Subject: Robot waitress for restaurants and cafés

We supply restaurant and café chains with serving equipment and add our own table maps to what we sell. Our customers cannot find enough waiting staff. They want a robot waitress: a free-standing figure with two trays that takes food from the kitchen to a table, speaks to the guests and leaves once they have their plates. We expect to take 200 a year. It should be a middle-priced product that still looks good beside the guests.

Each tray carries 5 kg and must hold a 280 mm dinner plate with an 80 mm glass beside it. Seated guests reach between 650 and 1,050 mm above the floor. They will lean a hand on a tray's front edge, so allow 100 N there. Trays are washed daily and must come off without tools.

Aisles are tight. Keep it under 650 mm wide and 1,700 mm high, and let it turn on the spot within a 1,100 mm circle. Empty, it may weigh 65 kg, so that two people can load it into a van. It drives at 0.7 m/s over hard floors, 1:12 ramps and 5 mm sills.

It must notice legs, feet and table edges. Staff need a stop button that halts it within 0.5 m on a dry floor, also when full and going down a ramp. Without power it must hold on the ramp, yet staff must be able to push it away. A 60 N shove at 1.5 m height must not overturn it.

It works a 12-hour day and recharges within 8 hours from our 29.4 V, 3 A chargers. Our technicians change batteries on site with hand tools.

We understand that you cut, fold, weld and machine metal, print and form plastics, and have suppliers for castings, mouldings, extrusions, gears, springs, coatings and circuit boards.

The designer's answer:

**What the aisle and the ramp ask**

I budget 50 kg empty. Nylon covers and a steel frame may bring it to about 56 kg, so I size for 66 kg laden and check the drives at the permitted 65 + 10 kg.

- Ramp at 75 kg: 75 × 9.81 / 12 = 61 N, plus about 15 N of rolling drag.
- Hand on a tray: 100 N at the lower front rim, 447 mm ahead of the axle.
- Shove: 60 N × 1.5 m = 90 N m about the floor.

**Where the wheels go**

Two driven wheels 340 mm apart stand near the middle, with four castors round them. The figure turns about the axle, so the lower tray's front corner sets the circle: √(163² + 385²) + 62 = 480 mm radius.

| Choice | Taken | Alternative | Why it loses |
|---|---|---|---|
| Axle | Near the middle | At the rear castors, 159 mm back | Corner radius grows to 630 mm, a 1,260 mm circle |
| Springs | On the drive wheels | On the castors | 4 mm of give over the 345 mm base moves the head 18 mm |
| Battery | Low, 143 mm behind the axle | As far ahead | Mass centre moves 4.6 × 286 / 66 = 20 mm forward; rear castors lift when braking downhill |
| Tray support | Steel inside the arms | Load-bearing covers | Nylon creeps and swells, and the trays go out of level |
| Large covers | Rotational moulding | Injection moulding or hand laminate | Large moulds for 200 a year, or hours of lay-up on each |

**How hard to press the tyres**

Each drive hangs on an arm pivoted 100 mm ahead of the axle. The spring rate is 1.7 N/mm, and 43 mm of compression gives 73 N. The spring acts 155 mm from the pivot, so this is 113 N at the tyre; the drive's own weight brings it to 150 N. Two nuts adjust it by about 2.7 N a turn.

Braking at 0.6 m/s² down the ramp asks 66 × (0.6 + 0.82) = 94 N, less 13 N of rolling drag: 81 N. With the pivot 62 mm high, braking takes 40.5 × 62 / 100 = 25 N off each tyre, which leaves 250 N in all. The friction needed is 0.32.

More spring would not help. I estimate the laden mass centre 32 mm ahead of the axle and 439 mm high. About the front castors, 47 N m then holds the rear down against 66 × 1.42 × 0.439 = 41 N m of braking and slope. At 200 N a tyre only 30 N m would be left. Braking at 0.8 m/s² would set 47 N m against 48, with almost no reserve.

A ramp's crest or foot asks 345 / 4 / 12 = 7.2 mm of wheel travel. The arms give 8 mm each way.

**Drive, hold and stop**

A 60 W motor gives 0.19 N m × 30 × 75% = 4.3 N m at each wheel. The ramp asks 76 N × 0.075 / 2 = 2.9 N m. Wheel speed of 100 rpm gives 0.78 m/s.

The spring brake holds 0.1 × 30 = 3 N m, and the ramp asks 2.3. A standby battery opens the brakes while a blue button is held.

Each wheel shaft runs in two 6002 bearings 22.6 mm apart. The outer one carries 150 × 56.1 / 22.6 = 372 N, far below its static rating of about 2.8 kN. The gearhead is there for torque; its bore leaves the shaft 0.02 mm of play.

The stop button makes the drivers brake first, at 0.6 m/s²: 0.7² / 1.2 = 0.41 m in 1.2 s. A relay cuts the drives after 1.5 s and the spring brakes close.

**The frame behind the figure**

An 8 mm bottom plate, two decks and a 40 × 40 × 2 mast form the spine. A solid yoke joins the mast to two shoulder bars, and 25 × 2 tubes run down the arms to the trays. The arms are fixed, since the drive brings the food to the guest.

Food and about 4 kg of trays and brackets put 43 N m on the mast. The shove adds 60 × 1.16 = 70 N m at its foot: 113,000 / 3,470 = 33 MPa. A hand at a front corner adds nearly all its moment to one arm: 21 + 49 = 70 N m, or 70,000 / 770 = 91 MPa at the elbow. The rear hand-post hole sees about 100 MPa.

**Covers that swell**

No cover is fixed to both halves of the frame. The skirt stands on the bottom plate, while torso, arms and head hang on the shoulder bars. An 8 mm gap at the waist leaves room for an expected 5 mm of movement, and slots in the mast set it.

**Pieces and processes at 200 a year**

| Pieces | Material | Process and what it asks |
|---|---|---|
| Skirt, torso, head, arms | PA6 | Rotomoulded, 4 mm even wall; openings routed afterwards |
| Trays, service door, arm strips | ABS | Formed sheet, the trays with sloping walls; edges routed |
| Visor | Acrylic | Formed over a dome, routed |
| Tray runners | ABS | Laser-cut, 5 mm |
| Anti-tip skids | Acetal | Turned |
| Tray brackets | Stainless steel 304 | Laser, two bends, polished |
| Bottom plate, castor bridges, swing arms, battery holder | S235 | Laser, bent where needed; bend radius equal to thickness |
| Mast, shoulder bars, arm tubes | S235 | Sawn or bent tube, welded; dowel holes reamed after welding |
| Decks, tray frames, hatch, head bracket | 5052-H32 | Laser, bent where needed |
| Shafts, pivot pins | C45 | Turned; bearing seats ground |
| Housings, spring seats, yoke | 6061-T6 | Turned or milled |
| Pillars | 11SMnPb30 | Hexagon bar, tapped |
| Wheel springs | Spring steel | Coiled |
| Circuit boards | FR4 | Etched and assembled |

Gear motors, wheels, castors, battery, computer, drivers, sensors, screen and switches are bought.

**Seeing past the trays**

The laser scanner looks out of a slot 148 mm above the floor and finds legs. The lower tray stands 195 mm ahead of the hem, so table edges would meet it first. Two ultrasonic sensors under each tray look ahead, one under each side bracket looks sideways, and a floor sensor watches for feet and steps.

From full speed the robot runs on 0.41 m after a touch, more than any contact strip could take up. So half a metre ahead of anything it sees, the computer has it down to 0.2 m/s, which stops it in 0.2² / 1.2 = 0.03 m. Slowing takes (0.7² − 0.2²) / 1.2 = 0.38 m, so it begins 0.88 m ahead, within the ultrasonic sensors' 1.5 m. There their beams cover 2 × (90 + 880 × tan 30°) = 1,196 mm of width, so in an aisle under about 1.2 m the chairs and tables at its sides slow it too.

**Leads, assembly and service**

Motor leads have slack for the suspension. The loom climbs both sides of the mast, and the upper body's leads part at the waist in 9-pole and 12-pole plugs that cannot be crossed. Loops let the hatch come out 150 mm while it is unplugged.

Castors and drives go on the bottom plate first, then battery tray, decks and mast. Tyre load is set on a scale before the skirt goes on. The upper body is built on a bench, lowered into the mast and held by two screws. Brackets and trays follow.

Battery, fuse and relay are reached through the rear door. Drivers and power board need the upper body and skirt lifted off, which is slow; I accept that for a clean figure.

**Check against the brief**

- Width 552 mm of 650, height 1,533 mm of 1,700, turning circle 960 mm of 1,100: met.
- Mass: 50 kg budget, perhaps 56 kg, of 65 kg; met on estimate, to be weighed.
- Tray rims at 718 and 918 mm, between 650 and 1,050: met. The flat floor, about 408 × 322 mm, takes plate and glass, 280 + 80 = 360 mm: met.
- 5 kg a tray and 100 N on the rim: met for the mast and arm tubes under a single load, with about 100 MPa at most against S235's yield of 235 MPa. Fatigue at the welded hand-post holes has to be worked out before release; brackets, frames, trays and glue to be tested.
- Tipping under that hand: 100 × 0.277 = 28 N m about the front castors. Full and on the level, 89 N m of weight less 51 from the sprung tyres leaves 38 to hold it: met on estimate. At 50 kg empty only about 28 would be left, so it has to be tested.
- Trays off without tools: met; lift the front and draw forward.
- 0.7 m/s: met where the way is clear, 0.78 available. In aisles under about 1.2 m, what stands at the sides slows it: missed there. Ramp drive and hold: met.
- 5 mm sills: skids clear the floor by 7 mm; grip to be tested, with friction of about 0.37 needed.
- Stop within 0.5 m: 0.41 m calculated, to be tested on the ramp. A wet floor will lengthen it. The rear castors have only 6 N m in reserve, and a robot lighter than 56 kg empty presses them less, so the test must also show that they stay down.
- 60 N shove, 90 N m: on a level floor about 100 N m is needed to overturn it; to be tested. Full and facing down the ramp, 66 × 9.81 × 0.439 / 12 = 24 N m of that is lost: missed there. Empty and facing up the ramp, about 17 N m is lost: missed there too.
- 12 hours: 24 × 20 / 40 = 12 h with a new battery at an average of 40 W; to be tested. There is no reserve for ageing: missed with an older battery.
- Charging: 20 / 3 = 6.7 h plus the final taper; to be tested.
- Pushing without power: about 25 N estimated, to be tested.
- Detection: to be tested. There is no contact bumper; a bump shows only as a drive error. The force on a leg has to be tested at 0.2 m/s, and at 0.7 m/s for what the sensors miss.
- Battery change with hand tools: met; four door screws and two gate screws free the pack, which is 196 mm wide and passes an opening of about 278 mm.
- Speaking and leaving: there is a loudspeaker in the head and an exit key on each side for the guests. How well it is heard in a full room is to be tested, and the format of the buyer's table maps has to be asked.
- Price level: not costed; parts and assembly have to be priced before release, and the buyer has to be asked for a target.

**What comes next**

Point 1 holds up the release, and so do the fatigue sum for the hand-post holes, the pricing, and the tests of the stop on the ramp and of the force on a leg.

1. Shove on the ramp: the front and rear skids must stand further out, until overturning takes more than 90 + 24 = 114 N m on the level. How far has to be worked out against the ramp's foot, and the hem may grow. The model that follows doesn't have this yet.
2. Ageing battery: it will miss the 12 hours, and a much larger one would not charge in 8. Can the buyer's staff charge it for an hour in the afternoon, which adds 3 × 24 / 40 = 1.8 h?
3. Speed in tight aisles: it has to be measured in the narrowest aisle the buyer serves. Is less than 0.7 m/s acceptable there?

design.py (build123d, millimetres) builds the pieces and their assembly, and ends with product, the parts list, where each made piece names the folder of its shop programs. Its other words: bodies: what moves as one, the first standing still; joins: how the copies of a body hold; joints: a tree, each at 0 in the pose drawn; stops: copies that meet at the end of a range; rolls: how it runs on the floor; springs: their two ends; cables: drawn only; order: each copy with the way it comes from, and how far; show: about six seconds of the product at work; along: threaded on before the wire is fixed; carries: the load of its use; yearly: how many are made in a year; spec: the ratings, loads, sizes and flows of such a product; drives: what moves each axis; tools: tool points with their payload; tolerances: datums, sizes and fits that matter, by piece. Part 1 of 4:

FILE: design.py
"""Waitress-style food delivery robot. It faces -y, its left hand is at +x, and the drive axle lies over the origin."""
import functools
import itertools
import math

from build123d import *


UP = (Align.CENTER, Align.CENTER, Align.MIN)
DOWN = (Align.CENTER, Align.CENTER, Align.MAX)
SIDES = (1, -1)  # the robot's left, then its right
CLEAR = {3: 3.4, 4: 4.5, 5: 5.5, 6: 6.6, 8: 9}  # clearance holes, ISO 273

# ---------------------------------------------------------------- shells
WALL = 4
SPINE = 65  # torso, neck and mast stand this far behind the axle
HEM, WAIST, NECK_TOP = 29, 917, 1260
NECK_R, NECK_BLEND = 52, 8  # the head's ball blends into the neck
# The skirt stands on the bottom plate. Torso, arms and head hang on the shoulder bars, and the torso slides over the skirt's collar. The shells are
# conditioned in room air before assembly; the seasons and 20 K then move the gap by 5 at most. A laminate needs none
WAIST_GAP = 8
SKIRT_TOP, TORSO_FOOT = WAIST - WAIST_GAP / 2, WAIST + WAIST_GAP / 2
COLLAR, COLLAR_R, COLLAR_TOP, COLLAR_PLAY = (95, -8, 124), (74, 50), 940, 2  # half width, front and back; corners in front and behind
CORNER_FILL = 2.5  # the powder rounds the inside of a sharp edge

# Rows: height, half width, front, back
SKIRT_ROWS = [(15, 277, -253, 251, 3.15, 2.7), (60, 276, -250, 250, 3.15, 2.7), (130, 266, -238, 247, 3.05, 2.65), (200, 251, -224, 240, 2.9, 2.6),
              (285, 234, -206, 231, 2.75, 2.55), (440, 204, -164, 212, 2.55, 2.5), (600, 169, -112, 191, 2.4, 2.5), (725, 137, -68, 173, 2.3, 2.5),
              (810, 121, -45, 162, 2.3, 2.6), (870, 113, -30, 156, 2.3, 2.8), (897, 108, -22, 152, 2.3, 3), (WAIST, 101, -14, 146, 2.3, 3), (932, 94, -7, 140, 2.3, 3)]
TORSO_ROWS = [(902, 95, -8, 142, 2.3, 3), (WAIST, 101, -14, 146, 2.3, 3), (950, 118, -30, 152, 2.4, 3.5), (990, 139, -55, 157, 2.5, 4),
              (1030, 146, -75, 160, 2.5, 4), (1062, 148, -81, 161, 2.5, 4), (1095, 151, -71, 160, 2.5, 4), (1130, 155, -49, 157, 2.5, 4),
              (1160, 158, -26, 149, 2.6, 3.8), (1180, 158, -8, 138, 2.7, 3.4), (1191, 149, 3, 130, 2.7, 3), (1198, 118, 7, 126, 2.5, 2.6),
              (1204, 84, 9, 123, 2.2, 2.2), (1212, 61, 10, 121, 2, 2), (1228, 54, 12, 119, 2, 2), *((z, NECK_R, SPINE - NECK_R, SPINE + NECK_R, 2, 2) for z in (1250, 1280))]
# Rows of the left arm: y and z of the middle, lean of the section (0 level, 90 upright), inner and outer x, half thickness, fullness
ARM_ROWS = [(67, 1191, 0, 148, 160, 6, 2), (67, 1189, 0, 136, 174, 17, 2), (67, 1181, 0, 124, 194, 32, 2.1), (67, 1165, 0, 116, 210, 44, 2.2),
            (67, 1143, 0, 112, 220, 50, 2.3), (67, 1115, 0, 112, 222, 52, 2.3), (68, 1070, 0, 116, 221, 50, 2.3), (68, 1020, 0, 128, 220, 46, 2.2),
            (68, 985, 0, 143, 221, 42, 2.1), (68, 950, 0, 147, 222, 40, 2.1), (68, 908, 0, 147, 222, 40, 2.1), (63, 884, 22, 147, 222, 41, 2.1),
            (50, 863, 45, 147, 221, 42, 2.1), (31, 851, 68, 147, 220, 41, 2.1), (8, 847, 90, 147, 219, 40, 2.1), (-40, 852, 90, 149, 215, 35, 2.1),
            (-100, 859, 90, 153, 208, 28, 2.1), (-150, 865, 90, 156, 204, 22, 2.2), (-180, 867, 90, 153, 206, 21, 2.3), (-215, 868, 90, 145, 211, 20, 2.4),
            (-250, 868, 90, 142, 212, 20, 2.4), (-278, 869, 90, 148, 205, 17, 2.2), (-293, 870, 90, 161, 191, 10, 2), (-297, 870, 90, 170, 182, 4, 2)]
ARMPIT, SHOULDER_LEAN = (138, 990), 4  # the flat on which the arm is bonded to the torso
ARMHOLE, SHOULDER_Z = (48, 104), 1108  # in the arm
BAR_PLAY, LEAD_HOLE, LEAD_HOLE_AT = 1, 16, (57, 1072)  # round a shoulder bar in the torso; a hole that the leads' plugs pass, and its y and z
TUBE_X, TUBE_Z = 180, 867  # the steel tube in the arm
ARM_SLOT, CUT_R = (28, -258, 82), 7  # the tube goes in from below through this slot
HAND_POSTS, POST_SEAT, POST_RING = (-235, -170), 24, 8  # two posts carry a tray bracket; foam rings let the hand move 3 round them

SLOT_FLOOR, SLOT_HIGH, SLOT_BACK, SLOT_R = 148, 46, -85, 10  # the scanner's slot
LIP_R, HEM_R, RIM_R = 8, 10, 6
SCANNER_Y, SCANNER_HOLES, DRIVER_HOLE = -189, 40, 9  # its screws are reached from below, through holes in plate and bridge
DOOR_FOOT, DOOR_TOP, DOOR_R, DOOR_GAP = (155, 70), (115, 420), 12, 1.5  # half width and height of the service door in the back
TAB, TAB_HOLE, TAB_IN, TAB_BOND, TAB_BOW = (16, 44), 15, 15, 0.25, 0.05  # a tab behind each of its corners; the wall bows out at the foot and in at the top
PANEL_UNITS = {"breaker": (184, 125), "socket": (-184, 95), "fuse": (-182, 130), "left sonar": (60, 470), "right sonar": (-60, 470)}  # x and z, round the door
WHEEL_WELL = (98, 238, 156)  # from and to in x and length of a wheel's way out
SKIRT_SCREWS = [(s * 232, y) for s in SIDES for y in (-112, 112)]
SKIRT_FLOAT, SKIRT_WASHER = 11, (6.4, 17, 3)  # the nylon moves each screw 1.5, and its hole in the bottom plate lets it go 2.5 each way
WAIST_HOLE, NECK_HOLE, NECK_CIRCLE = (130, 100), 30, 62  # the first passes the sockets on the mast
HATCH_Y, HATCH_TOP, HATCH_KNEE, HATCH_FOOT = 133, 1156, 998, 940  # the rear hatch
HATCH_WIDE, HATCH_NARROW, HATCH_LEDGE = 116, 66, 11
HATCH_SCREWS = [(s * x, z) for s in SIDES for x, z in ((110.5, 1135), (110.5, 1020), (45, 945.5))]

HEAD_Z, HEAD_R = 1395, 138
EAR_START = 51  # degrees from the head's middle plane at which the ball runs into the ear pod
EAR = [(115, 76), (124, 63), (137, 50), (151, 33), (159, 15), (161, 0)]  # x and radius
VISOR_W, VISOR_H, VISOR_BOW, VISOR_R, VISOR_T, VISOR_LEDGE, VISOR_DROP, VISOR_GAP = 215, 144, (14, 5), 19, 3, 9, 10, 0.8
LENS_D, EYES_APART = 20, 100
MAGNET, MAGNET_AT, STRIKE = (6, 3), (99, 35), (8, 0.5)  # four in the ledge hold steel discs on the visor, which a suction cup lifts out
LEDGE_R, VISOR_IN = HEAD_R - VISOR_T - STRIKE[1], HEAD_R - VISOR_T + 0.1
VOICE_HOLE, VOICE_PITCH, VOICE_RINGS = 5.5, 8.5, 3  # the loudspeaker's grille in the back of the head is 880 mm2, a third of its cone

# ---------------------------------------------------------------- trays
TRAY_W, TRAY_D, TRAY_R, TRAY_H, TRAY_T = 450, 364, 62, 20, 3
TRAY_RIM, TRAY_SLOPE, RIM_ROUND = 7, 11, 2  # width of the rounded rim, and how far the wall draws in below it
TRAYS = ((-228, 918), (-265, 718))  # y of the middle, height of the rim
FRAME_W, FRAME_D, FRAME_BAR, FRAME_FRONT, FRAME_T = 424, 230, 20, 50, 5  # the flat frame under each tray; its front bar bears a hand that leans on the rim
# Two runners under each tray drop into notches of its frame and hook under the back bar. Lifted at the front and drawn forward, the tray comes off to be washed
RUNNER_X, RUNNER_T, RUNNER_PLAY, NOTCH, TOE, TRAY_TILT = 130, 5, 0.5, (7, 7), (9, 5, 1.5), 2  # a notch's width and depth; the toe's length, height and play; degrees
RUNNER_ENDS = (FRAME_FRONT - FRAME_D / 2 - NOTCH[1], FRAME_D / 2 - FRAME_BAR + NOTCH[1])
STAINLESS_T = 3
CHEEK_X, CHEEK_LIP = 226, 168  # inner face of a side bracket, and how far its flanges reach in
CHEEK_TOP, CHEEK_FOOT = (-275, -85), (-365, -125)  # front and back of its upper and lower flange
CHEEK_NECK, CHEEK_SKIRT, CHEEK_RAIL = (-247, -138), (-293, -158), 28  # front and back of its web at the top and at the bottom; height of the rails
FRAME_SCREWS = ((-32, 34, 100), (-85, 8, 100))  # y from the middle of the upper and the lower frame
KEY_SIZE, KEY_DEEP, KEY_SEAM, KEY_Y, KEY_Z, KEY_SCREWS = 86, 19, 8, -196, 826, 60  # exit key in an 86 wall box
SONAR, SONAR_SCREWS, SONAR_AHEAD = (44, 24, 20), 56, 82  # two sensors look ahead from under each tray, so far ahead of its middle
SONAR_X = 90  # at 0.4 m their beams cover 640 of width, and from 450 to 990 above the floor
SIDE_SONAR = (214, -304)  # one under each side bracket watches what the trays sweep in a turn
FLOOR_LOOK = 30  # the floor sensor between the lower two looks so far ahead of plumb, and sees steps and feet from 290 to 1,070 ahead of the castors

# ---------------------------------------------------------------- running gear: all of it
PLATE_T, STEEL_T, DECK_T, THIN_T = 6, 4, 3, 2  # what is tapped is as thick as its thread
FLOOR_T, FLOOR_SIZE = 8, (520, 474, 150)  # the bottom plate carries the skids out to the hem
FLOOR_Z = HEM - FLOOR_T
WHEEL_D, WHEEL_W, TRACK = 150, 40, 340
AXLE_Z = WHEEL_D / 2
# It works on level floors, 1:12 ramps and sills to 5. With full trays, a stop at 0.6 m/s2 down such a ramp asks 81 N of the tyres, which then carry 250 N and leave
# the rear castors down: a friction of 0.32. Creeping over a sill asks 0.37
CASTOR_ROWS, CASTOR_ROOM = ((140, -186), (170, 159)), 45  # x and y in front and behind; the radius that is free round each
CASTORS = [(s * x, y) for x, y in CASTOR_ROWS for s in SIDES]
# Skids under the plate's rim pass over ramps and sills, and catch the robot at 3 to 6 degrees when it is shoved: it then takes 100 N m or more to overturn it
SKIDS = [(s * x, k * y) for x, y in ((84, 228), (251, 88)) for k in (-1, 1) for s in SIDES]
SKID_D, SKID_SOLE, SKID_SEAT, SKID_CLEAR = 24, 18, (11, 10), 7  # diameter and height of the screw's seat; clear of the floor
SKID_SPACER, SKID_HOLE = (6.2, 8), 8.2  # a steel tube bears the screw's load
BRIDGE_LEG, BRIDGE_END, BRIDGE_W, BRIDGE_R, BRIDGE_SCREWS = 57, 34, 76, 18, (80, 52)  # leg, end and screws are measured in x from the castor
DOWEL = (5, 10)
GEAR_SIZE, GEAR_LONG, GEAR_CIRCLE, GEAR_PILOT, GEAR_BORE = 60, 62, 70, 7, 12  # right-angle gearhead, 60 square flange
MOTOR, RATIO, MOTOR_RPM = ((57, 55), (52, 27), (49, 16)), 30, 3000  # diameter and length of motor, brake and encoder cap
SWING_X, SWING_WIDE, SWING_LOW, SWING_TOP, SWING_ENDS, SWING_LIP = 100, 44, 42, 132, (-118, 74), 24
PIVOT_Y, PIVOT_Z, PIN_D, TRAVEL = -100, 62, 9.95, 8  # the wheel moves so far up and down
CLEVIS_IN, CLEVIS_W, CLEVIS_SCREW, CLEVIS_DOWEL, CLEVIS_TOP, LEAD_IN = SWING_WIDE + 3, 38, 10, 12, PIVOT_Z - HEM + 14, 1
PIN_GROOVE = CLEVIS_IN + 2 * STEEL_T + 0.8
SPRING_X, SPRING_Y = SWING_X + SWING_WIDE / 2, 55
SPRING_D, SPRING_WIRE, SPRING_COILS, SPRING_FREE = 28, 2.2, 8, 113  # 1.7 N/mm, 150 N on the tyre
SPRING_SET, STUD, THIN_NUT = 7, (30, 10.5), 3  # the upper seat hangs so far under the deck on a stud, whose two nuts set the tyre's load by 2.7 N a turn
SEAT_D, SEAT_T, SEAT_SPIGOT, BUFFER = 32, 3, (21, 15), (16, 8)
BEARING_IN, BEARING_OUT, BEARING_W, K5 = 15, 32, 9, 0.005  # 6002, and how much larger its seat is ground
HOUSING_X, HOUSING_FLANGE, HOUSING_SQUARE, HOUSING_D, HOUSING_LONG = SWING_X + STEEL_T, (83, 6), 63, 42, 42
CIRCLIP_T, CIRCLIP_GROOVE, CIRCLIP_SLOT = 1.2, 33.7, 1.3  # DIN 472, 32 x 1.2: its thickness, and its groove's diameter and width
CIRCLIP_B, CIRCLIP_LUG, CIRCLIP_GAP, CIRCLIP_HOLE = 3.2, 5.4, 6.6, 2.5  # width of its back, height of its lugs, the gap between them and their holes
CIRCLIP_X, END_PLAY = SWING_X + GEAR_PILOT + 1, 0.2  # the circlip stands clear of the gearhead's pilot; the bearings float between it and the housing's lip
BEARING_X = (CIRCLIP_X + CIRCLIP_T + END_PLAY, 132)
SHAFT_ENDS, SHAFT_COLLAR, HUB_END, WHEEL_CAP = (70, 183), 19, 184, 25
KEYS = ((GEAR_BORE, 4, 20, 86), (BEARING_IN, 5, 25, 165))  # DIN 6885: shaft, width, length, middle
PILLARS, PILLAR_AF = [(x, y) for y in (-60, 78) for x in (75, -75)], 17
MID_DECK, TOP_DECK, DECK_FRONT = 215, 330, -75
SEAT_TOP = MID_DECK - SPRING_SET
MID_SIZE, TOP_SIZE = (330, 263), (200, 258)
BATTERY, BATTERY_Y, SHELF_SCREW, SHELF_WALL = (196, 92, 130), 143, 133, 40  # it slides in through the door, between two standoffs
GATE, GATE_POST, GATE_Z = (234, 30), (106, 100), 24  # a gate shuts it in; x and length of the standoffs, which leave 3.4 each side
# Foam on the gate, under the deck and round the standoffs is squeezed by a third, and holds a pack that is 2 over or under size
GATE_PAD, TOP_PAD, TOP_PAD_Y, SLEEVE = (60, 30, 12), (80, 20, 10), 115, (9, 19)
BATTERY_PLUG, CHARGE_PLUG, PLUG_OUT, PLUG_IN = (16, 8, 25, 95), (10, 5, 25, 66), 14, 8  # width, height, y and z on the battery's ends
DRIVER, DRIVER_AT, DRIVER_HOLES = (66, 100, 30), (126, -18), (56, 90)
DRIVER_PORTS, DRIVER_PORT_Z, PORT_DEEP = {"phases": -30, "brake": -20, "supply": -10, "stop": 0, "release": 10, "bus": 20, "encoder": 30}, 14, 5  # y of the sockets in its inner side
BOARD, BOARD_AT, BOARD_HOLES, BOARD_T, BOARD_LIFT = (110, 90), (0, 2), (100, 80), 1.6, 10
PLUGS = {"supply": (-30, 36), "relay": (0, 38), "computer": (14, 38), "screen": (28, 38), "usb": (49, 4), "stop": (-36, -37), "start": (-24, -37), "eyes": (-12, -37),
         "sonar": (2, -37), "right key": (18, -37), "left key": (33, -37), "rear sonar": (-37, -27)}  # on the power board
BOXES, BOX_SCREWS = [(108 - 72 * k, 150) for k in range(4)], 56  # a row behind the door
FUSE_AT, RELAY_AT, GROUND_AT, STANDBY_AT = BOXES
# Noses of the plugs at which the shells' leads part. Of those that lie within reach of each other, none enters another's socket
NOSES = {"Left waist": (14, 14), "Right waist": (10, 20), "Hatch": (22, 7), "Breaker": (10, 20), "Skirt": (12, 12)}
SOCKET_WALL, SOCKET_HIGH, DECK_SOCKET, SOCKET_SCREWS = 2, 26, (150, 84), 36  # the last two stand on the middle deck, left and right
COMPUTER, COMPUTER_Y, COMPUTER_HOLES = (140, 76, 42), 140, (152, 56)
COMPUTER_PORTS = [(y, z) for y in (-24, 0, 24) for z in (13, 27)]  # in both ends, where a hand reaches them through the door
GROMMETS = [(s * x, y) for s in SIDES for x, y in ((38, -59), (25, 68))] + [(125, 112)]
TOP_GROMMETS = [(s * x, y) for s in SIDES for x, y in ((30, -35), (52, 35))]

# ---------------------------------------------------------------- mast, shoulders and head bracket
MAST, MAST_WALL, MAST_TOP = 40, 2, 1070
FOOT_SIZE, GUSSET = (180, 168), (85, 110)
MAST_Z = TOP_DECK + DECK_T + PLATE_T
YOKE, YOKE_ARM, YOKE_STEM, YOKE_R, YOKE_EDGE, YOKE_THREAD = 35, 72, 140, 7, 1.5, 17  # a solid tee that plugs into the mast and both shoulder bars
BAR_SCREWS, STEM_SCREWS, MAST_SLOT = (36, 61), (63, 123), 10  # from its crossing; slots in the mast set the waist's gap, so far each way
MAST_SOCKETS = {"Left waist": (1, 56, 975), "Right waist": (-1, 56, 975), "Hatch": (-1, 77, 950)}  # side of the mast, y and z
LOOM_CLAMPS, LOOM_WIDE, CLIP_WIDE = (520, 860), 38, 6  # heights on the mast; width of the way through a clamp and a clip
TUBE_D, TUBE_WALL, TUBE_BEND, TUBE_END = 25, 2, 50, -252
BLOCK_H, END_W, SHOULDER_SCREWS, SHOULDER_DOWELS, POST_D = 96, 44, 72, 22, 12
BAR_START, BAR_END = 25, TUBE_X - TUBE_D / 2 - PLATE_T
FLANGE_Z = [z - TRAY_H - FRAME_T - STAINLESS_T for y, z in TRAYS]  # undersides of the side brackets' flanges
STRIP_HOLE_Y, STRIP_GAP = -118, 0.15  # the bond line round the strip
FACE_Y, VOICE_Y, FACE_ROOF, VOICE_LOW, FACE_W, ROOF_W = -97, 116, 46, -38, 132, 84  # from the middle of the head
VOICE_SEAL, SEAL_SEAT = (60, 80), 2  # a foam ring on the loudspeaker's rim seals it to the grille, and the head is its box
FACE_SCREWS, STEP, STEP_W, SOLE = [(s * 12, -51) for s in SIDES], (-34, -80), 44, (72, -22, 40)  # the head's foot: y and z of its step; width, front and back of its sole
EYE_BOARD, EYE_HOLES, EYE_RING, EYE_PLUG = (30, 44), 36, 12, 14
CAMERA, CAMERA_HOLES = (32, 32, 12), 24
SCREEN, SCREEN_CUT, SCREEN_Z, SCREEN_DEEP = (200, 146, 6), (192, 138), 1074, 28  # 7 inch panel
SCREEN_PORTS = ((50, -44), (78, -44))  # in its back
BUTTON_X, BUTTON_Z, START_D = 46, 974, 19  # stop, brake release and start in a row
HATCH_CLAMP = (-22, 1022)  # on the back of the screen, for the buttons' wires

# ---------------------------------------------------------------- bought: screws; head's width, height and key
PITCH = {3: 0.5, 4: 0.7, 5: 0.8, 6: 1, 8: 1.25}
HEADS = {"ISO4762": {5: (8.5, 5, 4), 6: (10, 6, 5), 8: (13, 8, 6)}, "ISO10642": {3: (6.72, 1.86, 2)}, "low": {6: (10, 1.5, 3)},
         "ISO7380": {3: (5.7, 1.65, 2), 4: (7.6, 2.2, 2.5), 5: (9.5, 2.75, 3), 6: (10.5, 3.3, 4), 8: (14, 4.4, 5)}}

# ---------------------------------------------------------------- bought: plate castor, 50 x 20
CASTOR_D = 50  # wheel diameter
CASTOR_W = 20  # tread width
CASTOR_H = 70  # total height, floor to plate top
CASTOR_PL = 60  # plate length
CASTOR_PW = 60  # plate width
CASTOR_PT = 2  # plate thickness
CASTOR_HX = 48  # bolt holes apart, along the plate's length
CASTOR_HY = 48  # bolt holes apart, along its width
CASTOR_HOLE = 6.2  # bolt hole
CASTOR_OFF = 16  # axle behind the swivel axis; a short trail keeps the wheels far out
CASTOR_HUB = 25  # hub length, between the fork's legs
CASTOR_AXLE = 6  # axle bolt
CASTOR_T = 2  # fork sheet thickness
CASTOR_RACE = 40  # diameter of the swivel bearing
CASTOR_RH = 8  # height of the swivel bearing

# ---------------------------------------------------------------- bought: stop button, 22 mm
STOP_D = 22  # threaded body in the hole
STOP_COLLAR = 29.5  # collar diameter
STOP_COLLAR_H = 11  # collar height
STOP_HEAD = 40  # mushroom head diameter
STOP_HEAD_H = 19  # head height
STOP_RISE = 39  # head's top above the panel, without a key
STOP_TRAVEL = 5  # travel to the latch
STOP_KEY_D = 0  # lock barrel in the head, 0 for twist release
STOP_PANEL = 2  # panel thickness that it is drawn for
STOP_MAX_PANEL = 5  # thickest panel
STOP_NUT = 29  # fixing ring diameter
STOP_NUT_H = 6  # fixing ring height
STOP_DEEP = 47  # depth behind the panel's front, without solder tabs
STOP_BLOCK_W = 10  # width of one contact block
STOP_BLOCK_L = 38  # length of the contact blocks
STOP_BLOCKS = 2  # contact blocks side by side
STOP_SCREW = 5.5  # head of a terminal screw, turned from behind (0: solder tabs)
STOP_TERM_W = 0  # solder tab's width (0: screw terminals)
STOP_TERM_T = 0  # solder tab's thickness
STOP_TERM_L = 0  # solder tab's length

# ---------------------------------------------------------------- bought: loudspeaker, 66 x 66
SPEAKER_W = 66  # frame's width, both ways
SPEAKER_DEEP = 33  # depth behind the flange
SPEAKER_CUT = 61  # cut-out
SPEAKER_PITCH = 53  # between the screw holes, both ways
SPEAKER_HOLE = 3.6  # screw hole
SPEAKER_TRAY = 19  # basket depth
SPEAKER_MAG = 45  # magnet diameter
SPEAKER_MAG_T = 8  # magnet thickness
SPEAKER_MAG_ID = 22  # magnet's hole
SPEAKER_PLATE = 3  # thickness of each steel plate at the magnet

# ---------------------------------------------------------------- bought: flanged bush, 10 x 12 x 7
BUSH_BORE = 10  # shaft diameter
BUSH_OD = 12  # housing bore
BUSH_L = 7  # length in all, flange included
BUSH_FLANGE = 18  # flange diameter
BUSH_T = 1  # flange thickness
BUSH_CH = 0.8  # length of the lead-in outside

# ---------------------------------------------------------------- bought: grommet, 20 x 15
GROMMET_HOLE = 20  # hole in the panel
GROMMET_T = 3  # panel thickness
GROMMET_BORE = 15  # bore, for the cable
GROMMET_OD = 25  # flange diameter
GROMMET_F = 2  # flange thickness, each side
GROMMET_H = 7  # height over all
GROMMET_SKIN = 0  # skin that closes the bore at the outer face, 0 if open


def ring_of(count, diameter, first=-90):
    """Places on a bolt circle."""
    return [(diameter / 2 * math.cos(a := math.radians(first + 360 * k / count)), diameter / 2 * math.sin(a)) for k in range(count)]


def facing(y):
    """A sketch plane at y with x to the right and z up; it looks forward."""
    return Plane.XZ.offset(-y)


def even(rows, count, gauge):
    """Rows at even steps, on curves that pass through the given ones and never overshoot them."""
    steps = [gauge(a, b) for a, b in zip(rows, rows[1:])]
    rates = [[(v - u) / h for u, v in zip(a, b)] for a, b, h in zip(rows, rows[1:], steps)]
    slopes = [rates[0], *([2 * p * q / (p + q) if p * q > 0 else 0 for p, q in zip(a, b)] for a, b in zip(rates, rates[1:])), rates[-1]]
    out = []
    for i in range(count):
        s, k = i * sum(steps) / (count - 1), 0
        while k < len(steps) - 1 and s > steps[k]:
            s, k = s - steps[k], k + 1
        t, h = s / steps[k], steps[k]
        out.append([(1 + 2 * t) * (1 - t) ** 2 * a + t * (1 - t) ** 2 * h * p + t * t * (3 - 2 * t) * b + t * t * (t - 1) * h * q for a, b, p, q in zip(rows[k], rows[k + 1], slopes[k], slopes[k + 1])])
    return out


def oval(middle, across, along, front, back, count):
    """Points round one section. front and back: how far it reaches that way, and how full it is there."""
    points = []
    for k in range(count):
        c, s = math.cos(t := math.tau * (k + 0.5) / count + math.pi / 4), math.sin(t)
        reach, full = back if s > 0 else front
        r = (abs(c) ** full + abs(s) ** full) ** (-1 / full)
        points.append(middle + Vector(across * r * c, 0, 0) + along * (reach * r * s))
    return points


def lofted(rings, wall):
    """The smooth solid through the sections, or the room that a wall of even thickness leaves in it."""
    wires, last = [], len(rings) - 1
    for i, ring in enumerate(rings):
        normals = [(ring[(k + 1) % len(ring)] - ring[k - 1]).cross(rings[min(i + 1, last)][k] - rings[max(i - 1, 0)][k]).normalized() for k in range(len(ring))]
        points = [p - n * wall for p, n in zip(ring, normals)]
        if i in (0, last):  # the ends stay flat
            axis = (ring[1] - ring[0]).cross(ring[2] - ring[1]).normalized()
            level = sum(p.dot(axis) for p in points) / len(points)
            points = [p + axis * (level - p.dot(axis)) for p in points]
        wires.append(Wire([Edge.make_spline(points, periodic=True, parameters=list(range(len(ring) + 1)))]))
    return Solid.make_loft(wires)


def up_and_out(a, b):
    return math.hypot(b[0] - a[0], b[1] - a[1])


def upright(rows, count, wall, middle=None):
    """A body through level sections; they are widest at y = middle, or half way from front to back."""
    rings = []
    for z, half, front, back, n_front, n_back in even(rows, count, up_and_out):
        y = (front + back) / 2 if middle is None else middle
        rings.append(oval(Vector(0, y, z), half, Vector(0, 1, 0), (y - front, n_front), (back - y, n_back), 40))
    return lofted(rings, wall)


def shoulder_plane(side):
    """The flat between torso and arm; it looks outward."""
    lean = math.radians(SHOULDER_LEAN)
    return Plane((side * ARMPIT[0], SPINE, ARMPIT[1]), x_dir=(0, 1, 0), z_dir=(side * math.cos(lean), 0, -math.sin(lean)))


def collar_outline(grow):
    """The skirt's collar, or grown the mouth of the torso."""
    half, front, back = COLLAR
    with BuildSketch() as outline:
        with Locations((0, (front + back) / 2)):
            Rectangle(2 * (half + grow), back - front + 2 * grow)
        for end, radius in zip((0, -1), COLLAR_R):
            fillet(outline.vertices().group_by(Axis.Y)[end], radius + grow)
    return outline.sketch


@functools.cache
def skirt_body(wall=0):
    """The skirt as moulded, or with wall the room in it."""
    with BuildPart() as body:
        add(upright(SKIRT_ROWS, 36, wall))
        split(bisect_by=Plane.XY.offset(HEM + wall), keep=Keep.TOP)
        split(bisect_by=Plane.XY.offset(SKIRT_TOP - wall), keep=Keep.BOTTOM)
        with BuildSketch(Plane.YZ):
            with Locations((SLOT_BACK - 150, SLOT_FLOOR + SLOT_HIGH / 2)):
                RectangleRounded(300 + 2 * wall, SLOT_HIGH + 2 * wall, SLOT_R + wall)
        extrude(amount=300, both=True, mode=Mode.SUBTRACT)
        lips = [e for e in body.edges() if abs(e.center().Z - SLOT_FLOOR - SLOT_HIGH / 2) < SLOT_HIGH and e.center().Y < SLOT_BACK + 2 * WALL and e.geom_type != GeomType.LINE]
        fillet(lips, LIP_R - wall)
        fillet(body.faces().sort_by(Axis.Z)[0].edges(), HEM_R - wall)
        if wall:
            fillet(body.faces().sort_by(Axis.Z)[-1].edges(), CORNER_FILL + 0.5)
        with BuildSketch(Plane.XY.offset(SKIRT_TOP - wall)):
            add(collar_outline(-wall))
        extrude(amount=COLLAR_TOP - SKIRT_TOP)
        fillet(body.faces().sort_by(Axis.Z)[-1].edges(), RIM_R + 1 - wall)  # leads the torso on
        fillet(body.faces().filter_by(Axis.Z).sort_by(Axis.Z)[-2].inner_wires()[0].edges(), 1 + wall)
    return body.part


def skirt_back(x, z):
    """The place on the back of the skirt at x and z; its z axis looks outward, its y axis down."""
    def spot(x, z):
        a, b = next(pair for pair in itertools.pairwise(even(SKIRT_ROWS, 400, up_and_out)) if pair[1][0] > z)
        z, half, front, back, n_front, full = (u + (v - u) * (z - a[0]) / (b[0] - a[0]) for u, v in zip(a, b))
        return Vector(x, (front + back) / 2 + (back - front) / 2 * (1 - abs(x / half) ** full) ** (1 / full), z)

    sideways, down = spot(x + 2, z) - spot(x - 2, z), spot(x, z - 10) - spot(x, z + 10)
    return Location(Plane(spot(x, z), x_dir=sideways, z_dir=sideways.cross(down)))


def skirt_mouth():
    """The opening in the skirt's floor passes over castors and wheels."""
    (front_x, front_y), (back_x, back_y), r, far, y = *CASTOR_ROWS, CASTOR_ROOM, WHEEL_WELL[1], WHEEL_WELL[2] / 2
    half = [(front_x + r, front_y - r, r), (front_x + r, -y, 5), (far, -y, 9), (far, y, 9), (back_x + r, y, 5), (back_x + r, back_y + r, r)]
    corners = half + [(-a, b, radius) for a, b, radius in half[::-1]]
    with BuildSketch() as mouth:
        Polygon(*(corner[:2] for corner in corners), align=None)
        for a, b, radius in corners:
            fillet(mouth.vertices().sort_by_distance((a, b))[0], radius)
    return mouth.sketch


def waist_hole():
    with BuildSketch() as hole:
        with Locations((0, SPINE)):
            SlotOverall(*WAIST_HOLE)
    return hole.sketch


def door_outline(grow):
    with BuildSketch() as outline:
        Polygon(DOOR_FOOT, DOOR_TOP, *((-x, z) for x, z in (DOOR_TOP, DOOR_FOOT)), align=None)
        fillet(outline.vertices(), DOOR_R)
        if grow:
            offset(amount=grow)
    return outline.sketch


def tab_places():
    """On the skin over the middle of each tab; y leads away from the door."""
    ends = ((DOOR_FOOT[0], DOOR_FOOT[1] - 4, Pos(0, 0, -TAB_BOW)), (DOOR_TOP[0], DOOR_TOP[1] + 4, Pos(0, 0, TAB_BOW) * Rot(0, 0, 180)))
    return [skirt_back(s * (x - TAB_IN), z) * move for x, z, move in ends for s in SIDES]


def door_screws():
    return [place * Pos(0, -TAB_HOLE) for place in tab_places()]


@functools.cache
def skirt_shell():
    return skirt_body() - skirt_body(WALL)


def make_service_door():
    """Batteries, fuse and relay are changed through it, and the skirt's leads are unplugged. For the rest, upper body and skirt lift off."""
    with BuildPart() as door:
        with BuildSketch(facing(SPINE)):
            add(door_outline(-DOOR_GAP))
        extrude(amount=-300)
        add(skirt_shell(), mode=Mode.INTERSECT)
        with Locations(door_screws()):
            Cylinder(CLEAR[5] / 2, 4 * WALL, mode=Mode.SUBTRACT)
    return door.part


def make_skirt():
    with BuildPart() as skirt:
        add(skirt_shell())
        with BuildSketch(Plane.XY.offset(HEM - 1)):
            add(skirt_mouth())
            with Locations(SKIRT_SCREWS):  # a screw in each locates its nut plate while the glue sets
                Circle(CLEAR[6] / 2)
        extrude(amount=WALL + 2, mode=Mode.SUBTRACT)
        with BuildSketch(Plane.XY.offset(COLLAR_TOP + 1)):
            add(waist_hole())
        extrude(amount=-WALL - 2, mode=Mode.SUBTRACT)
        with BuildSketch(Plane.XY.offset(SLOT_FLOOR + 1)):
            with Locations((0, SCANNER_Y)):
                Circle(8)  # the scanner's lead
                with GridLocations(SCANNER_HOLES, SCANNER_HOLES, 2, 2):
                    Circle(CLEAR[3] / 2)
        extrude(amount=-WALL - 2, mode=Mode.SUBTRACT)
        with BuildSketch(facing(SPINE)):
            add(door_outline(0))
        extrude(amount=-300, mode=Mode.SUBTRACT)
        with Locations([skirt_back(*spot) for spot in PANEL_UNITS.values()]):
            Cylinder(16.2 / 2, 4 * WALL, mode=Mode.SUBTRACT)
    return skirt.part


def neck_screws():
    return ring_of(3, NECK_CIRCLE, 90)


def neck_holes(y=0, screw=CLEAR[4]):
    """The cable hole and the three screw holes of the neck."""
    with BuildSketch() as holes:
        with Locations((0, y)):
            Circle(NECK_HOLE / 2)
            with Locations(neck_screws()):
                Circle(screw / 2)
    return holes.sketch


def hatch_outline(grow):
    with BuildSketch() as outline:
        half = [(HATCH_NARROW, HATCH_FOOT), (HATCH_WIDE, HATCH_KNEE), (HATCH_WIDE, HATCH_TOP)]
        Polygon(*half, *((-x, z) for x, z in half[::-1]), align=None)
        fillet(outline.vertices(), HATCH_LEDGE + 5)
        if grow:
            offset(amount=grow)
    return outline.sketch


def armhole():
    with BuildSketch() as hole:
        with Locations((SPINE, SHOULDER_Z)):
            RectangleRounded(*ARMHOLE, CUT_R)
    return hole.sketch


def bar_hole():
    """The torso hangs on a shoulder bar by the top of this hole, and slides along it as the nylon swells."""
    with BuildSketch() as hole:
        with Locations((SPINE, SHOULDER_Z - BAR_PLAY / 2)):
            RectangleRounded(MAST + BAR_PLAY, MAST + BAR_PLAY, 2 * MAST_WALL + BAR_PLAY / 2)
    return hole.sketch


@functools.cache
def torso_body(wall=0):
    """The torso and neck as moulded, or with wall the room in them."""
    with BuildPart() as body:
        add(upright(TORSO_ROWS, 50, wall, SPINE))
        split(bisect_by=Plane.XY.offset(TORSO_FOOT + wall), keep=Keep.TOP)
        split(bisect_by=Plane.XY.offset(NECK_TOP - wall), keep=Keep.BOTTOM)
        for side in SIDES:
            split(bisect_by=shoulder_plane(side).offset(-wall), keep=Keep.BOTTOM)
        with BuildPart(mode=Mode.SUBTRACT) as recess:  # for the hatch
            with BuildSketch(facing(HATCH_Y - wall)):
                add(hatch_outline(wall))
            extrude(amount=-60)
            if wall:
                fillet(recess.faces().sort_by(Axis.Y)[0].edges(), wall)
        skin = body.faces().filter_by(GeomType.BSPLINE).sort_by(SortBy.AREA)[-1]
        fillet([e for e in skin.edges() if e.bounding_box().min.Y > HATCH_Y and HATCH_FOOT - 2 * WALL < e.center().Z < HATCH_TOP + 2 * WALL and e.length < 2.2 * HATCH_WIDE], RIM_R - wall)
    return body.part


def make_torso():
    with BuildPart() as torso:
        add(torso_body())
        add(torso_body(WALL), mode=Mode.SUBTRACT)
        with BuildSketch(Plane.XY.offset(TORSO_FOOT - 1)):
            add(collar_outline(COLLAR_PLAY))
        with BuildSketch(Plane.XY.offset(NECK_TOP - WALL - 1)):
            add(neck_holes(SPINE))
        extrude(amount=WALL + 2, mode=Mode.SUBTRACT)
        with BuildSketch(Plane.YZ):
            add(bar_hole())
            add(bores([LEAD_HOLE_AT], LEAD_HOLE))
        extrude(amount=200, both=True, mode=Mode.SUBTRACT)
        with BuildSketch(facing(HATCH_Y + 1)):
            add(hatch_outline(-HATCH_LEDGE))
            with Locations(HATCH_SCREWS):
                Circle(2)  # for M3 heat-set inserts
        extrude(amount=WALL + 2, mode=Mode.SUBTRACT)
    return torso.part


@functools.cache
def arm_body(wall=0):
    """The left arm and hand as moulded, or with wall the room in them."""
    gauge = lambda a, b: math.hypot(b[0] - a[0], b[1] - a[1], b[4] - a[4])
    rings = []
    for y, z, lean, inner, outer, half, full in even(ARM_ROWS[::-1], 60, gauge):
        along = Vector(0, math.cos(math.radians(lean)), -math.sin(math.radians(lean)))
        rings.append(oval(Vector((inner + outer) / 2, y, z), (outer - inner) / 2, along, (half, full), (half, full), 16))
    with BuildPart() as body:
        add(lofted(rings, wall))
        split(bisect_by=shoulder_plane(1).offset(wall), keep=Keep.TOP)
    return body.part


def arm_slot(grow=0):
    wide, front, back = ARM_SLOT
    with BuildSketch() as slot:
        with Locations((TUBE_X, (front + back) / 2)):
            RectangleRounded(wide + 2 * grow, back - front + 2 * grow, CUT_R + grow)
    return slot.sketch


@functools.cache
def arm_shell():
    return arm_body() - arm_body(WALL)


@functools.cache
def make_left_arm():
    with BuildPart() as arm:
        add(arm_shell())
        with BuildSketch(Plane.YZ.offset(ARMPIT[0])):
            add(armhole())
        extrude(amount=TUBE_X - ARMPIT[0], mode=Mode.SUBTRACT)
        with BuildSketch(Plane.XY.offset(TUBE_Z)):
            add(arm_slot())
        extrude(amount=-80, mode=Mode.SUBTRACT)
        with BuildSketch(Plane.XY.offset(TUBE_Z)):
            with Locations([(TUBE_X, y) for y in HAND_POSTS]):
                Circle(POST_SEAT / 2)
        extrude(amount=40, mode=Mode.SUBTRACT)
    return arm.part


def make_right_arm():
    return mirrored(make_left_arm())


def visor_outline(grow):
    """A rectangle with bowed sides and round corners, a little below the middle of the head."""
    x, z = VISOR_W / 2 - VISOR_BOW[0], VISOR_H / 2 - VISOR_BOW[1]
    with BuildSketch() as outline:
        with BuildLine():
            for s in SIDES:
                ThreePointArc((s * x, -z - VISOR_DROP), (s * VISOR_W / 2, -VISOR_DROP), (s * x, z - VISOR_DROP))
                ThreePointArc((-x, s * z - VISOR_DROP), (0, s * VISOR_H / 2 - VISOR_DROP), (x, s * z - VISOR_DROP))
        make_face()
        fillet(outline.vertices(), VISOR_R)
        if grow:
            offset(amount=grow)
    return outline.sketch


def ball(radius):
    """A ball with its poles at the ears and its seam behind."""
    return Solid.make_sphere(radius, Plane((0, 0, 0), x_dir=(0, 1, 1), z_dir=(1, 0, 0)))


def visor_recess():
    """The visor's bed; its walls stand square to the ball."""
    with BuildPart(mode=Mode.PRIVATE) as window:
        with BuildSketch(facing(-10)):
            add(visor_outline(0))
        extrude(amount=HEAD_R)
        add(ball(LEDGE_R), mode=Mode.SUBTRACT)
    return Solid.thicken(window.faces().filter_by(GeomType.SPHERE)[0], -10)


@functools.cache
def head_body(wall=0):
    """The head about its own middle as moulded, or with wall the room in it."""
    way = Vector(math.sin(math.radians(EAR_START)), math.cos(math.radians(EAR_START)))
    ear = Edge.make_spline([way * HEAD_R, *map(Vector, EAR)], [Vector(way.Y, -way.X), Vector(0, -1)])
    spots = [ear @ (k / 12) + (ear % (k / 12)).cross(Vector(0, 0, 1)) * wall for k in range(13)]
    with BuildPart() as body:
        with BuildSketch(Plane((0, 0, 0), x_dir=(1, 0, 0), z_dir=(0, -1, 1))):
            with BuildLine():
                ThreePointArc((-spots[0].X, spots[0].Y), (0, HEAD_R - wall), spots[0])
                for s in SIDES:
                    Spline([(s * p.X, p.Y) for p in spots[:-1]] + [(s * spots[-1].X, 0)], tangents=[(s * way.Y, -way.X), (0, -1)])
                Line((-spots[-1].X, 0), (spots[-1].X, 0))
            make_face()
        revolve(axis=Axis.X)
        Cylinder(NECK_R - wall, HEAD_R + NECK_BLEND, align=DOWN)
        fillet([e for e in body.edges(Select.LAST) if abs((e @ 0.5).length - HEAD_R + wall) < 0.01 and e.bounding_box().max.Z < -EAR[0][0]], NECK_BLEND + wall)
        split(bisect_by=Plane.XY.offset(NECK_TOP - HEAD_Z + wall), keep=Keep.TOP)
        add(offset(visor_recess(), wall, mode=Mode.PRIVATE) if wall else visor_recess(), mode=Mode.SUBTRACT)
        if wall:
            fillet([e for e in body.edges() if abs((e @ 0.5).length - HEAD_R + wall) < 0.01 and e.bounding_box().max.Y < -40], CORNER_FILL)
    return body.part


def magnet_places():
    """On the visor's ledge; z looks outward."""
    spots = [Vector(x, -math.sqrt(LEDGE_R ** 2 - x * x - z * z), z) for x, z in grid([2 * v for v in MAGNET_AT], (0, -VISOR_DROP))]
    return [Location(Plane(spot, z_dir=spot)) for spot in spots]


def voice_holes():
    return [(0, 0)] + [spot for k in range(1, VOICE_RINGS + 1) for spot in ring_of(6 * k, 2 * k * VOICE_PITCH)]


def make_head():
    with BuildPart() as head:
        add(head_body())
        add(head_body(WALL), mode=Mode.SUBTRACT)
        with BuildSketch(facing(-40)):
            add(visor_outline(-VISOR_LEDGE))
        extrude(amount=HEAD_R, mode=Mode.SUBTRACT)
        with BuildSketch(Plane.XY.offset(NECK_TOP - HEAD_Z - 1)):
            add(neck_holes())
        extrude(amount=WALL + 2, mode=Mode.SUBTRACT)
        with BuildSketch(facing(HEAD_R + 1)):
            add(bores(voice_holes(), VOICE_HOLE))
        extrude(amount=20, mode=Mode.SUBTRACT)
        with Locations(magnet_places()):
            Cylinder(MAGNET[0] / 2 + 0.05, 3 * WALL, mode=Mode.SUBTRACT)
    return head.part


def make_visor():
    with BuildPart() as visor:
        with BuildSketch(facing(-40)):
            add(visor_outline(-VISOR_GAP))
            with Locations((0, -VISOR_DROP)):
                Circle(LENS_D / 2, mode=Mode.SUBTRACT)
        extrude(amount=HEAD_R)
        add(ball(VISOR_IN + VISOR_T), mode=Mode.INTERSECT)
        add(ball(VISOR_IN), mode=Mode.SUBTRACT)
    return visor.part


def tray_body(wall=0):
    """All that lies above the tray's underside, or with wall above its top; the rim's top is at z = 0."""
    lean = wall * math.tan(math.atan2(TRAY_H - TRAY_T, TRAY_SLOPE) / 2)
    mouth = TRAY_RIM - TRAY_T * math.tan(math.atan2(TRAY_H - TRAY_T, TRAY_SLOPE) / 2) + lean
    with BuildPart() as body:
        for z, inset in ((wall - TRAY_H, mouth + TRAY_SLOPE), (wall - TRAY_T, mouth)):
            with BuildSketch(Plane.XY.offset(z)):
                RectangleRounded(TRAY_W - 2 * inset, TRAY_D - 2 * inset, TRAY_R - inset)
        loft(ruled=True)
        fillet(body.faces().sort_by(Axis.Z)[0].edges(), 8 - wall)
        with Locations((0, 0, wall - TRAY_T)):
            Box(TRAY_W + 40, TRAY_D + 40, 20, align=UP)
        fillet(body.faces().filter_by(Axis.Z).sort_by(Axis.Z)[1].inner_wires()[0].edges(), RIM_ROUND + wall)
    return body.part


def make_tray():
    with BuildPart() as tray:
        with BuildSketch():
            RectangleRounded(TRAY_W, TRAY_D, TRAY_R)
        extrude(amount=-TRAY_H - 1)
        add(tray_body(), mode=Mode.INTERSECT)
        add(tray_body(TRAY_T), mode=Mode.SUBTRACT)
        fillet(tray.faces().sort_by(Axis.Z)[-1].outer_wire().edges(), RIM_ROUND)
    return tray.part


def make_tray_runner():
    """x runs backward from the tray's middle, and the edge at y = 0 is bonded under its floor."""
    front, back, (long, high, play) = RUNNER_ENDS[0] + RUNNER_PLAY, RUNNER_ENDS[1] - RUNNER_PLAY, TOE
    keel, toe = RUNNER_PLAY - FRAME_T, -FRAME_T - play
    with BuildSketch() as outline:
        Polygon((front, 0), (front, keel + LEAD_IN), (front + LEAD_IN, keel), (back - 3 * long, keel), (back - 2 * long, toe - high), (back + long, toe - high),
                (back + long, toe - 2 * LEAD_IN), (back + long - 3 * LEAD_IN, toe), (back, toe), (back, 0), align=None)
        fillet(outline.vertices().sort_by_distance((back, toe))[0], LEAD_IN)
    return plate(outline.sketch, RUNNER_T)


def folded(corners, thick):
    """The section of a bent strip from the corners of its middle line; the inside radii are one thickness."""
    line = [Vector(c) for c in corners]
    ways = [(b - a).normalized() for a, b in zip(line, line[1:])]
    left = [Vector(-w.Y, w.X) * (thick / 2) for w in ways]
    shifts = [left[0], *(a + b for a, b in zip(left, left[1:])), left[-1]]
    with BuildSketch() as strip:
        Polygon(*(p + s for p, s in zip(line, shifts)), *[p - s for p, s in zip(line, shifts)][::-1], align=None)
        for p, s, a, b in zip(line[1:], shifts[1:], ways, ways[1:]):
            turn = a.cross(b).Z
            fillet(strip.vertices().sort_by_distance(p + s * turn)[0], thick)
            fillet(strip.vertices().sort_by_distance(p - s * turn)[0], 2 * thick)
    return strip.sketch


def grid(size, at=(0, 0)):
    """The corners of a rectangle."""
    return [(at[0] + i * size[0] / 2, at[1] + k * size[1] / 2) for k in (-1, 1) for i in SIDES]


def bores(places, diameter):
    """A sketch of equal holes."""
    with BuildSketch() as holes:
        with Locations(places):
            Circle(diameter / 2)
    return holes.sketch


def plate(outline, thick, *holes):
    """A flat piece on z = 0 with its holes, each (places, diameter)."""
    with BuildPart() as piece:
        with BuildSketch():
            add(outline)
            for places, diameter in holes:
                add(bores(places, diameter), mode=Mode.SUBTRACT)
        extrude(amount=thick)
    return piece.part


def turned(*profile):
    """A round piece about z from the corners (radius, z) of its section."""
    with BuildPart() as piece:
        with BuildSketch(Plane.XZ):
            Polygon(*profile, align=None)
        revolve(axis=Axis.Z)
    return piece.part


def tapped(size, depth, end, way):
    """Corners of a blind tapped hole in a turned piece, from the drill's point out to the face at z = end."""
    core = (size - PITCH[size]) / 2
    drilled = depth + 3 * PITCH[size]
    return [(0, end + way * (drilled + 0.6 * core)), (core, end + way * drilled), (core, end + way * depth), (size / 2, end + way * depth), (size / 2, end)]


# ---------------------------------------------------------------- tray carrier
def make_tray_frame(level):
    with BuildSketch() as outline:
        RectangleRounded(FRAME_W, FRAME_D, 12)
        with Locations((0, (FRAME_FRONT - FRAME_BAR) / 2)):
            RectangleRounded(FRAME_W - 2 * FRAME_BAR, FRAME_D - FRAME_BAR - FRAME_FRONT, 12, mode=Mode.SUBTRACT)
            with GridLocations(2 * RUNNER_X, 0, 2, 1):
                RectangleRounded(NOTCH[0], RUNNER_ENDS[1] - RUNNER_ENDS[0], LEAD_IN, mode=Mode.SUBTRACT)
    with BuildPart() as frame:
        add(plate(outline.sketch, FRAME_T, (sensor_screws(sensor_places(level)), 3)))
        with Locations([(x, y - TRAYS[level][0], FRAME_T) for x, y in frame_places(level)]):
            CounterSinkHole(CLEAR[3] / 2, 6.8 / 2, FRAME_T, 90)
    return frame.part


def frame_places(level):
    return [(s * (FRAME_W - FRAME_BAR) / 2, TRAYS[level][0] + y) for s in SIDES for y in FRAME_SCREWS[level]]


def sensor_places(level):
    """Under a frame, from its middle: two ultrasonic sensors, and under the lower one the floor sensor."""
    return [Pos(x, -SONAR_AHEAD) * Rot(180, 0, 0) for x in [SONAR_X, -SONAR_X] + [0] * level]


def side_sonar(side):
    return Pos(side * SIDE_SONAR[0], SIDE_SONAR[1], FLANGE_Z[1]) * Rot(0, 0, 90 * side) * Rot(180, 0, 0)


def sensor_screws(places):
    return [tuple((place * Pos(s * SONAR_SCREWS / 2, 0)).position)[:2] for place in places for s in SIDES]


def make_upper_frame():
    return make_tray_frame(0)


def make_lower_frame():
    return make_tray_frame(1)

@functools.cache
def make_left_cheek():
    """The side bracket that hangs both trays on the hand."""
    t, (high, low) = STAINLESS_T, FLANGE_Z
    top, foot = high + t - CHEEK_RAIL, low + CHEEK_RAIL - 10
    edges = [[(CHEEK_TOP[k], high + t), (CHEEK_TOP[k], top), (CHEEK_NECK[k], top), (CHEEK_SKIRT[k], foot), (CHEEK_FOOT[k], foot), (CHEEK_FOOT[k], low)] for k in (0, 1)]
    with BuildPart() as cheek:
        with BuildSketch(Plane.XZ):
            add(folded([(CHEEK_LIP, high + t / 2), (CHEEK_X + t / 2, high + t / 2), (CHEEK_X + t / 2, low + t / 2), (CHEEK_LIP + 22, low + t / 2)], t))
        extrude(amount=500)
        with BuildSketch(Plane.YZ) as side:
            Polygon(*edges[0], *edges[1][::-1], align=None)
            for edge in edges:
                for corner, radius in zip(edge[1:5], (6, 15, 15, 6)):
                    fillet(side.vertices().sort_by_distance(corner)[0], radius)
            add(bores([(KEY_Y + s * KEY_SCREWS / 2, KEY_Z) for s in SIDES], CLEAR[4]), mode=Mode.SUBTRACT)
            add(bores([(KEY_Y, KEY_Z)], LEAD_HOLE), mode=Mode.SUBTRACT)
        extrude(amount=300, mode=Mode.INTERSECT)
        with BuildSketch(Plane.XY.offset(high)):
            add(bores([(TUBE_X, y) for y in HAND_POSTS], CLEAR[6]))
            add(bores(frame_places(0), 3))
        with BuildSketch(Plane.XY.offset(low)):
            add(bores(frame_places(1) + sensor_screws([side_sonar(1)]), 3))
        extrude(amount=t, mode=Mode.SUBTRACT)
    return cheek.part


def mirrored(left):
    with BuildPart() as right:
        add(mirror(left, Plane.YZ, mode=Mode.PRIVATE))
    return right.part


def make_right_cheek():
    return mirrored(make_left_cheek())


# ---------------------------------------------------------------- chassis
def bridge_screws(row):
    x, y = CASTOR_ROWS[row]
    return grid((2 * (x - BRIDGE_SCREWS[0]), BRIDGE_SCREWS[1]), (0, y))


def clevis_screws():
    return [(s * SPRING_X, PIVOT_Y + k * CLEVIS_SCREW) for s in SIDES for k in SIDES]


def clevis_dowels():
    return [(s * SPRING_X + k * CLEVIS_DOWEL, PIVOT_Y) for s in SIDES for k in SIDES]


def scanner_screws():
    return grid((SCANNER_HOLES,) * 2, (0, SCANNER_Y))


def floor_taps():
    return bridge_screws(0) + bridge_screws(1) + clevis_screws() + SKIDS


def make_bottom_plate():
    (near, far, long), (wide, deep, corner) = WHEEL_WELL, FLOOR_SIZE
    with BuildSketch() as outline:
        RectangleRounded(*FLOOR_SIZE)
        for x, y in CASTORS:  # each swivels in a notch that opens toward its corner
            out = Vector(x - math.copysign(wide / 2 - corner, x), y - math.copysign(deep / 2 - corner, y))
            SlotCenterPoint(Vector(x, y) + out, (x, y), 2 * CASTOR_ROOM, mode=Mode.SUBTRACT)
        offset(amount=-5)  # in and out again, which rounds the notches' tips
        offset(amount=5)
        with Locations([(s * (near + far) / 2, 0) for s in SIDES]):  # a wheel is drawn off its shaft and drops out here
            RectangleRounded(far - near, long, 10, mode=Mode.SUBTRACT)
    return plate(outline.sketch, FLOOR_T, (PILLARS, CLEAR[8]), (SKIRT_SCREWS, SKIRT_FLOAT), (floor_taps(), 6), (clevis_dowels(), DOWEL[0]), (scanner_screws(), DRIVER_HOLE))


def make_skid():
    """It bears on the bottom plate at z = 0, and its sole is chamfered to ride up on what it meets."""
    high, (seat, deep) = FLOOR_Z - SKID_CLEAR, SKID_SEAT
    return turned((SKID_HOLE / 2, 0), (SKID_D / 2, 0), (SKID_D / 2, deep), (SKID_SOLE / 2, high), (seat / 2, high), (seat / 2, deep), (SKID_HOLE / 2, deep))


def castor_screws(row):
    x, y = CASTOR_ROWS[row]
    return [p for s in SIDES for p in grid((CASTOR_HX, CASTOR_HY), (s * x, y))]


def shelf_screws(y=BATTERY_Y):
    return [(s * SHELF_SCREW, y) for s in SIDES]


def bridge_taps(row):
    return castor_screws(row) + shelf_screws() * row


def make_castor_bridge(row):
    """Its middle is bolted to the bottom plate, and each raised wing carries a castor."""
    t, (x, y) = PLATE_T, CASTOR_ROWS[row]
    half = [(x + BRIDGE_END, CASTOR_H + t / 2), (x - BRIDGE_LEG, CASTOR_H + t / 2), (x - BRIDGE_LEG, HEM + t / 2)]
    with BuildPart() as bridge:
        with BuildSketch(facing(y)):
            add(folded(half + [(-a, z) for a, z in half[::-1]], t))
        extrude(amount=BRIDGE_W / 2, both=True)
        with BuildSketch():
            with Locations((0, y)):
                RectangleRounded(2 * (x + BRIDGE_END), BRIDGE_W, BRIDGE_R)
            add(bores(bridge_taps(row), 6), mode=Mode.SUBTRACT)
            add(bores(bridge_screws(row), CLEAR[6]), mode=Mode.SUBTRACT)
            if not row:
                add(bores(scanner_screws(), DRIVER_HOLE), mode=Mode.SUBTRACT)
        extrude(amount=100, mode=Mode.INTERSECT)
    return bridge.part


def make_front_bridge():
    return make_castor_bridge(0)


def make_rear_bridge():
    return make_castor_bridge(1)


def gate_screws(z=0):
    return [(s * GATE_POST[0], z) for s in SIDES]


def make_battery_tray():
    """A floor and a front wall; it is open toward the door."""
    t, y = THIN_T, BATTERY[1] / 2
    with BuildPart() as tray:
        with BuildSketch(Plane.YZ):
            add(folded([(-y - t / 2, SHELF_WALL), (-y - t / 2, t / 2), (y, t / 2)], t))
        extrude(amount=SHELF_SCREW + 10, both=True)
        with BuildSketch():
            add(bores(shelf_screws(0), CLEAR[6]))
        with BuildSketch(facing(-y)):
            add(bores(gate_screws(t + GATE_Z), CLEAR[5]))
        extrude(amount=t, mode=Mode.SUBTRACT)
    return tray.part


def make_battery_gate():
    return plate(RectangleRounded(*GATE, 6, mode=Mode.PRIVATE), STEEL_T, (gate_screws(), CLEAR[5]))


def make_pivot_clevis():
    """Two dowels set the wheel's toe; the chamfers lead the swing arm in."""
    t, x = STEEL_T, (CLEVIS_IN + STEEL_T) / 2
    with BuildPart() as clevis:
        with BuildSketch(Plane.XZ):
            add(folded([(-x, CLEVIS_TOP), (-x, t / 2), (x, t / 2), (x, CLEVIS_TOP)], t))
        extrude(amount=CLEVIS_W / 2, both=True)
        fillet(clevis.edges().filter_by(Axis.X).group_by(Axis.Z)[-1], 12)
        with BuildSketch(Plane.XZ):
            with Locations((0, CLEVIS_TOP)):
                Trapezoid(CLEVIS_IN + 2 * LEAD_IN, 2 * LEAD_IN, 45, rotation=180, align=(Align.CENTER, Align.MIN))
        with BuildSketch(Plane.YZ):
            add(bores([(0, PIVOT_Z - HEM)], BUSH_BORE))
        extrude(amount=50, both=True, mode=Mode.SUBTRACT)
        with BuildSketch():
            add(bores([(0, k * CLEVIS_SCREW) for k in SIDES], CLEAR[6]))
            add(bores([(k * CLEVIS_DOWEL, 0) for k in SIDES], DOWEL[0]))
        extrude(amount=t, mode=Mode.SUBTRACT)
    return clevis.part


def gear_screws():
    return ring_of(4, GEAR_CIRCLE, 45)


@functools.cache
def make_left_swing_arm():
    """An angle: its upright leg carries gearhead, bearing housing and pivot, its level one the spring."""
    t, (front, back), x = STEEL_T, SWING_ENDS, SWING_X + STEEL_T / 2
    with BuildPart() as arm:
        with BuildSketch(Plane.XZ.offset(-back)):
            add(folded([(x, SWING_LOW), (x, SWING_TOP - t / 2), (x + SWING_WIDE - t, SWING_TOP - t / 2)], t))
        extrude(amount=back - front)
        with BuildSketch(Plane.YZ.offset(SWING_X)) as side:
            Polygon((front, SWING_LOW), (GEAR_SIZE / 2 + 10, SWING_LOW), (back, SWING_TOP - SWING_LIP), (back, SWING_TOP), (front, SWING_TOP), align=None)
            fillet([v for v in side.vertices() if v.Y < SWING_TOP], 8)
            add(bores([(PIVOT_Y, PIVOT_Z)], BUSH_OD), mode=Mode.SUBTRACT)
            add(bores([(0, AXLE_Z)], BEARING_OUT + 0.4), mode=Mode.SUBTRACT)
            add(bores([(y, AXLE_Z + z) for y, z in gear_screws()], CLEAR[5]), mode=Mode.SUBTRACT)
        extrude(amount=SWING_WIDE, mode=Mode.INTERSECT)
        with Locations((SPRING_X, SPRING_Y, SWING_TOP)):
            Hole(CLEAR[6] / 2, t)
    return arm.part


def make_swing_cheek():
    """Welded under the free edge of a swing arm, it carries the pivot's second bush; x is the robot's y, and y its z."""
    (front, back), top, lip = SWING_ENDS, SWING_TOP - STEEL_T, SWING_TOP - SWING_LIP
    with BuildSketch() as outline:
        Polygon((front, SWING_LOW), (PIVOT_Y + 18, SWING_LOW), (PIVOT_Y + 40, lip), (back, lip), (back, top), (front, top), align=None)
        fillet([v for v in outline.vertices() if v.Y < top], 8)
    return plate(outline.sketch, STEEL_T, ([(PIVOT_Y, PIVOT_Z)], BUSH_OD))


def make_right_swing_arm():
    return mirrored(make_left_swing_arm())


def make_pivot_pin():
    """Its head bears at z = 0; the groove takes a DIN 6799 clip, size 8."""
    r, groove = PIN_D / 2, PIN_GROOVE
    return turned((0, 3), (6.5, 3), (7, 2.5), (7, 0), (r, 0), (r, -groove), (4, -groove), (4, -groove - 1.1), (r, -groove - 1.1), (r, -groove - 3.2), (r - 0.8, -groove - 4), (0, -groove - 4))


def make_bearing_housing():
    """z runs outward from the swing arm. The gearhead's pilot centres in the bore, and a DIN 472 circlip shuts the bearings in."""
    bore, floor, (flange, thick) = BEARING_OUT / 2, BEARING_X[1] + BEARING_W - HOUSING_X, HOUSING_FLANGE
    with BuildPart() as housing:
        add(turned((bore + 0.5, 0), (flange / 2, 0), (flange / 2, thick), (HOUSING_D / 2, thick), (HOUSING_D / 2, HOUSING_LONG - 1), (HOUSING_D / 2 - 1, HOUSING_LONG),
                   (bore - 3, HOUSING_LONG), (bore - 3, floor), (bore, floor), (bore, 0.5)))
        with Locations((0, 0, CIRCLIP_X - HOUSING_X)):
            Cylinder(CIRCLIP_GROOVE / 2, CIRCLIP_SLOT, align=UP, mode=Mode.SUBTRACT)
        Box(HOUSING_SQUARE, HOUSING_SQUARE, HOUSING_LONG, align=UP, mode=Mode.INTERSECT)
        with Locations(gear_screws()):
            Hole(CLEAR[5] / 2)
    return housing.part
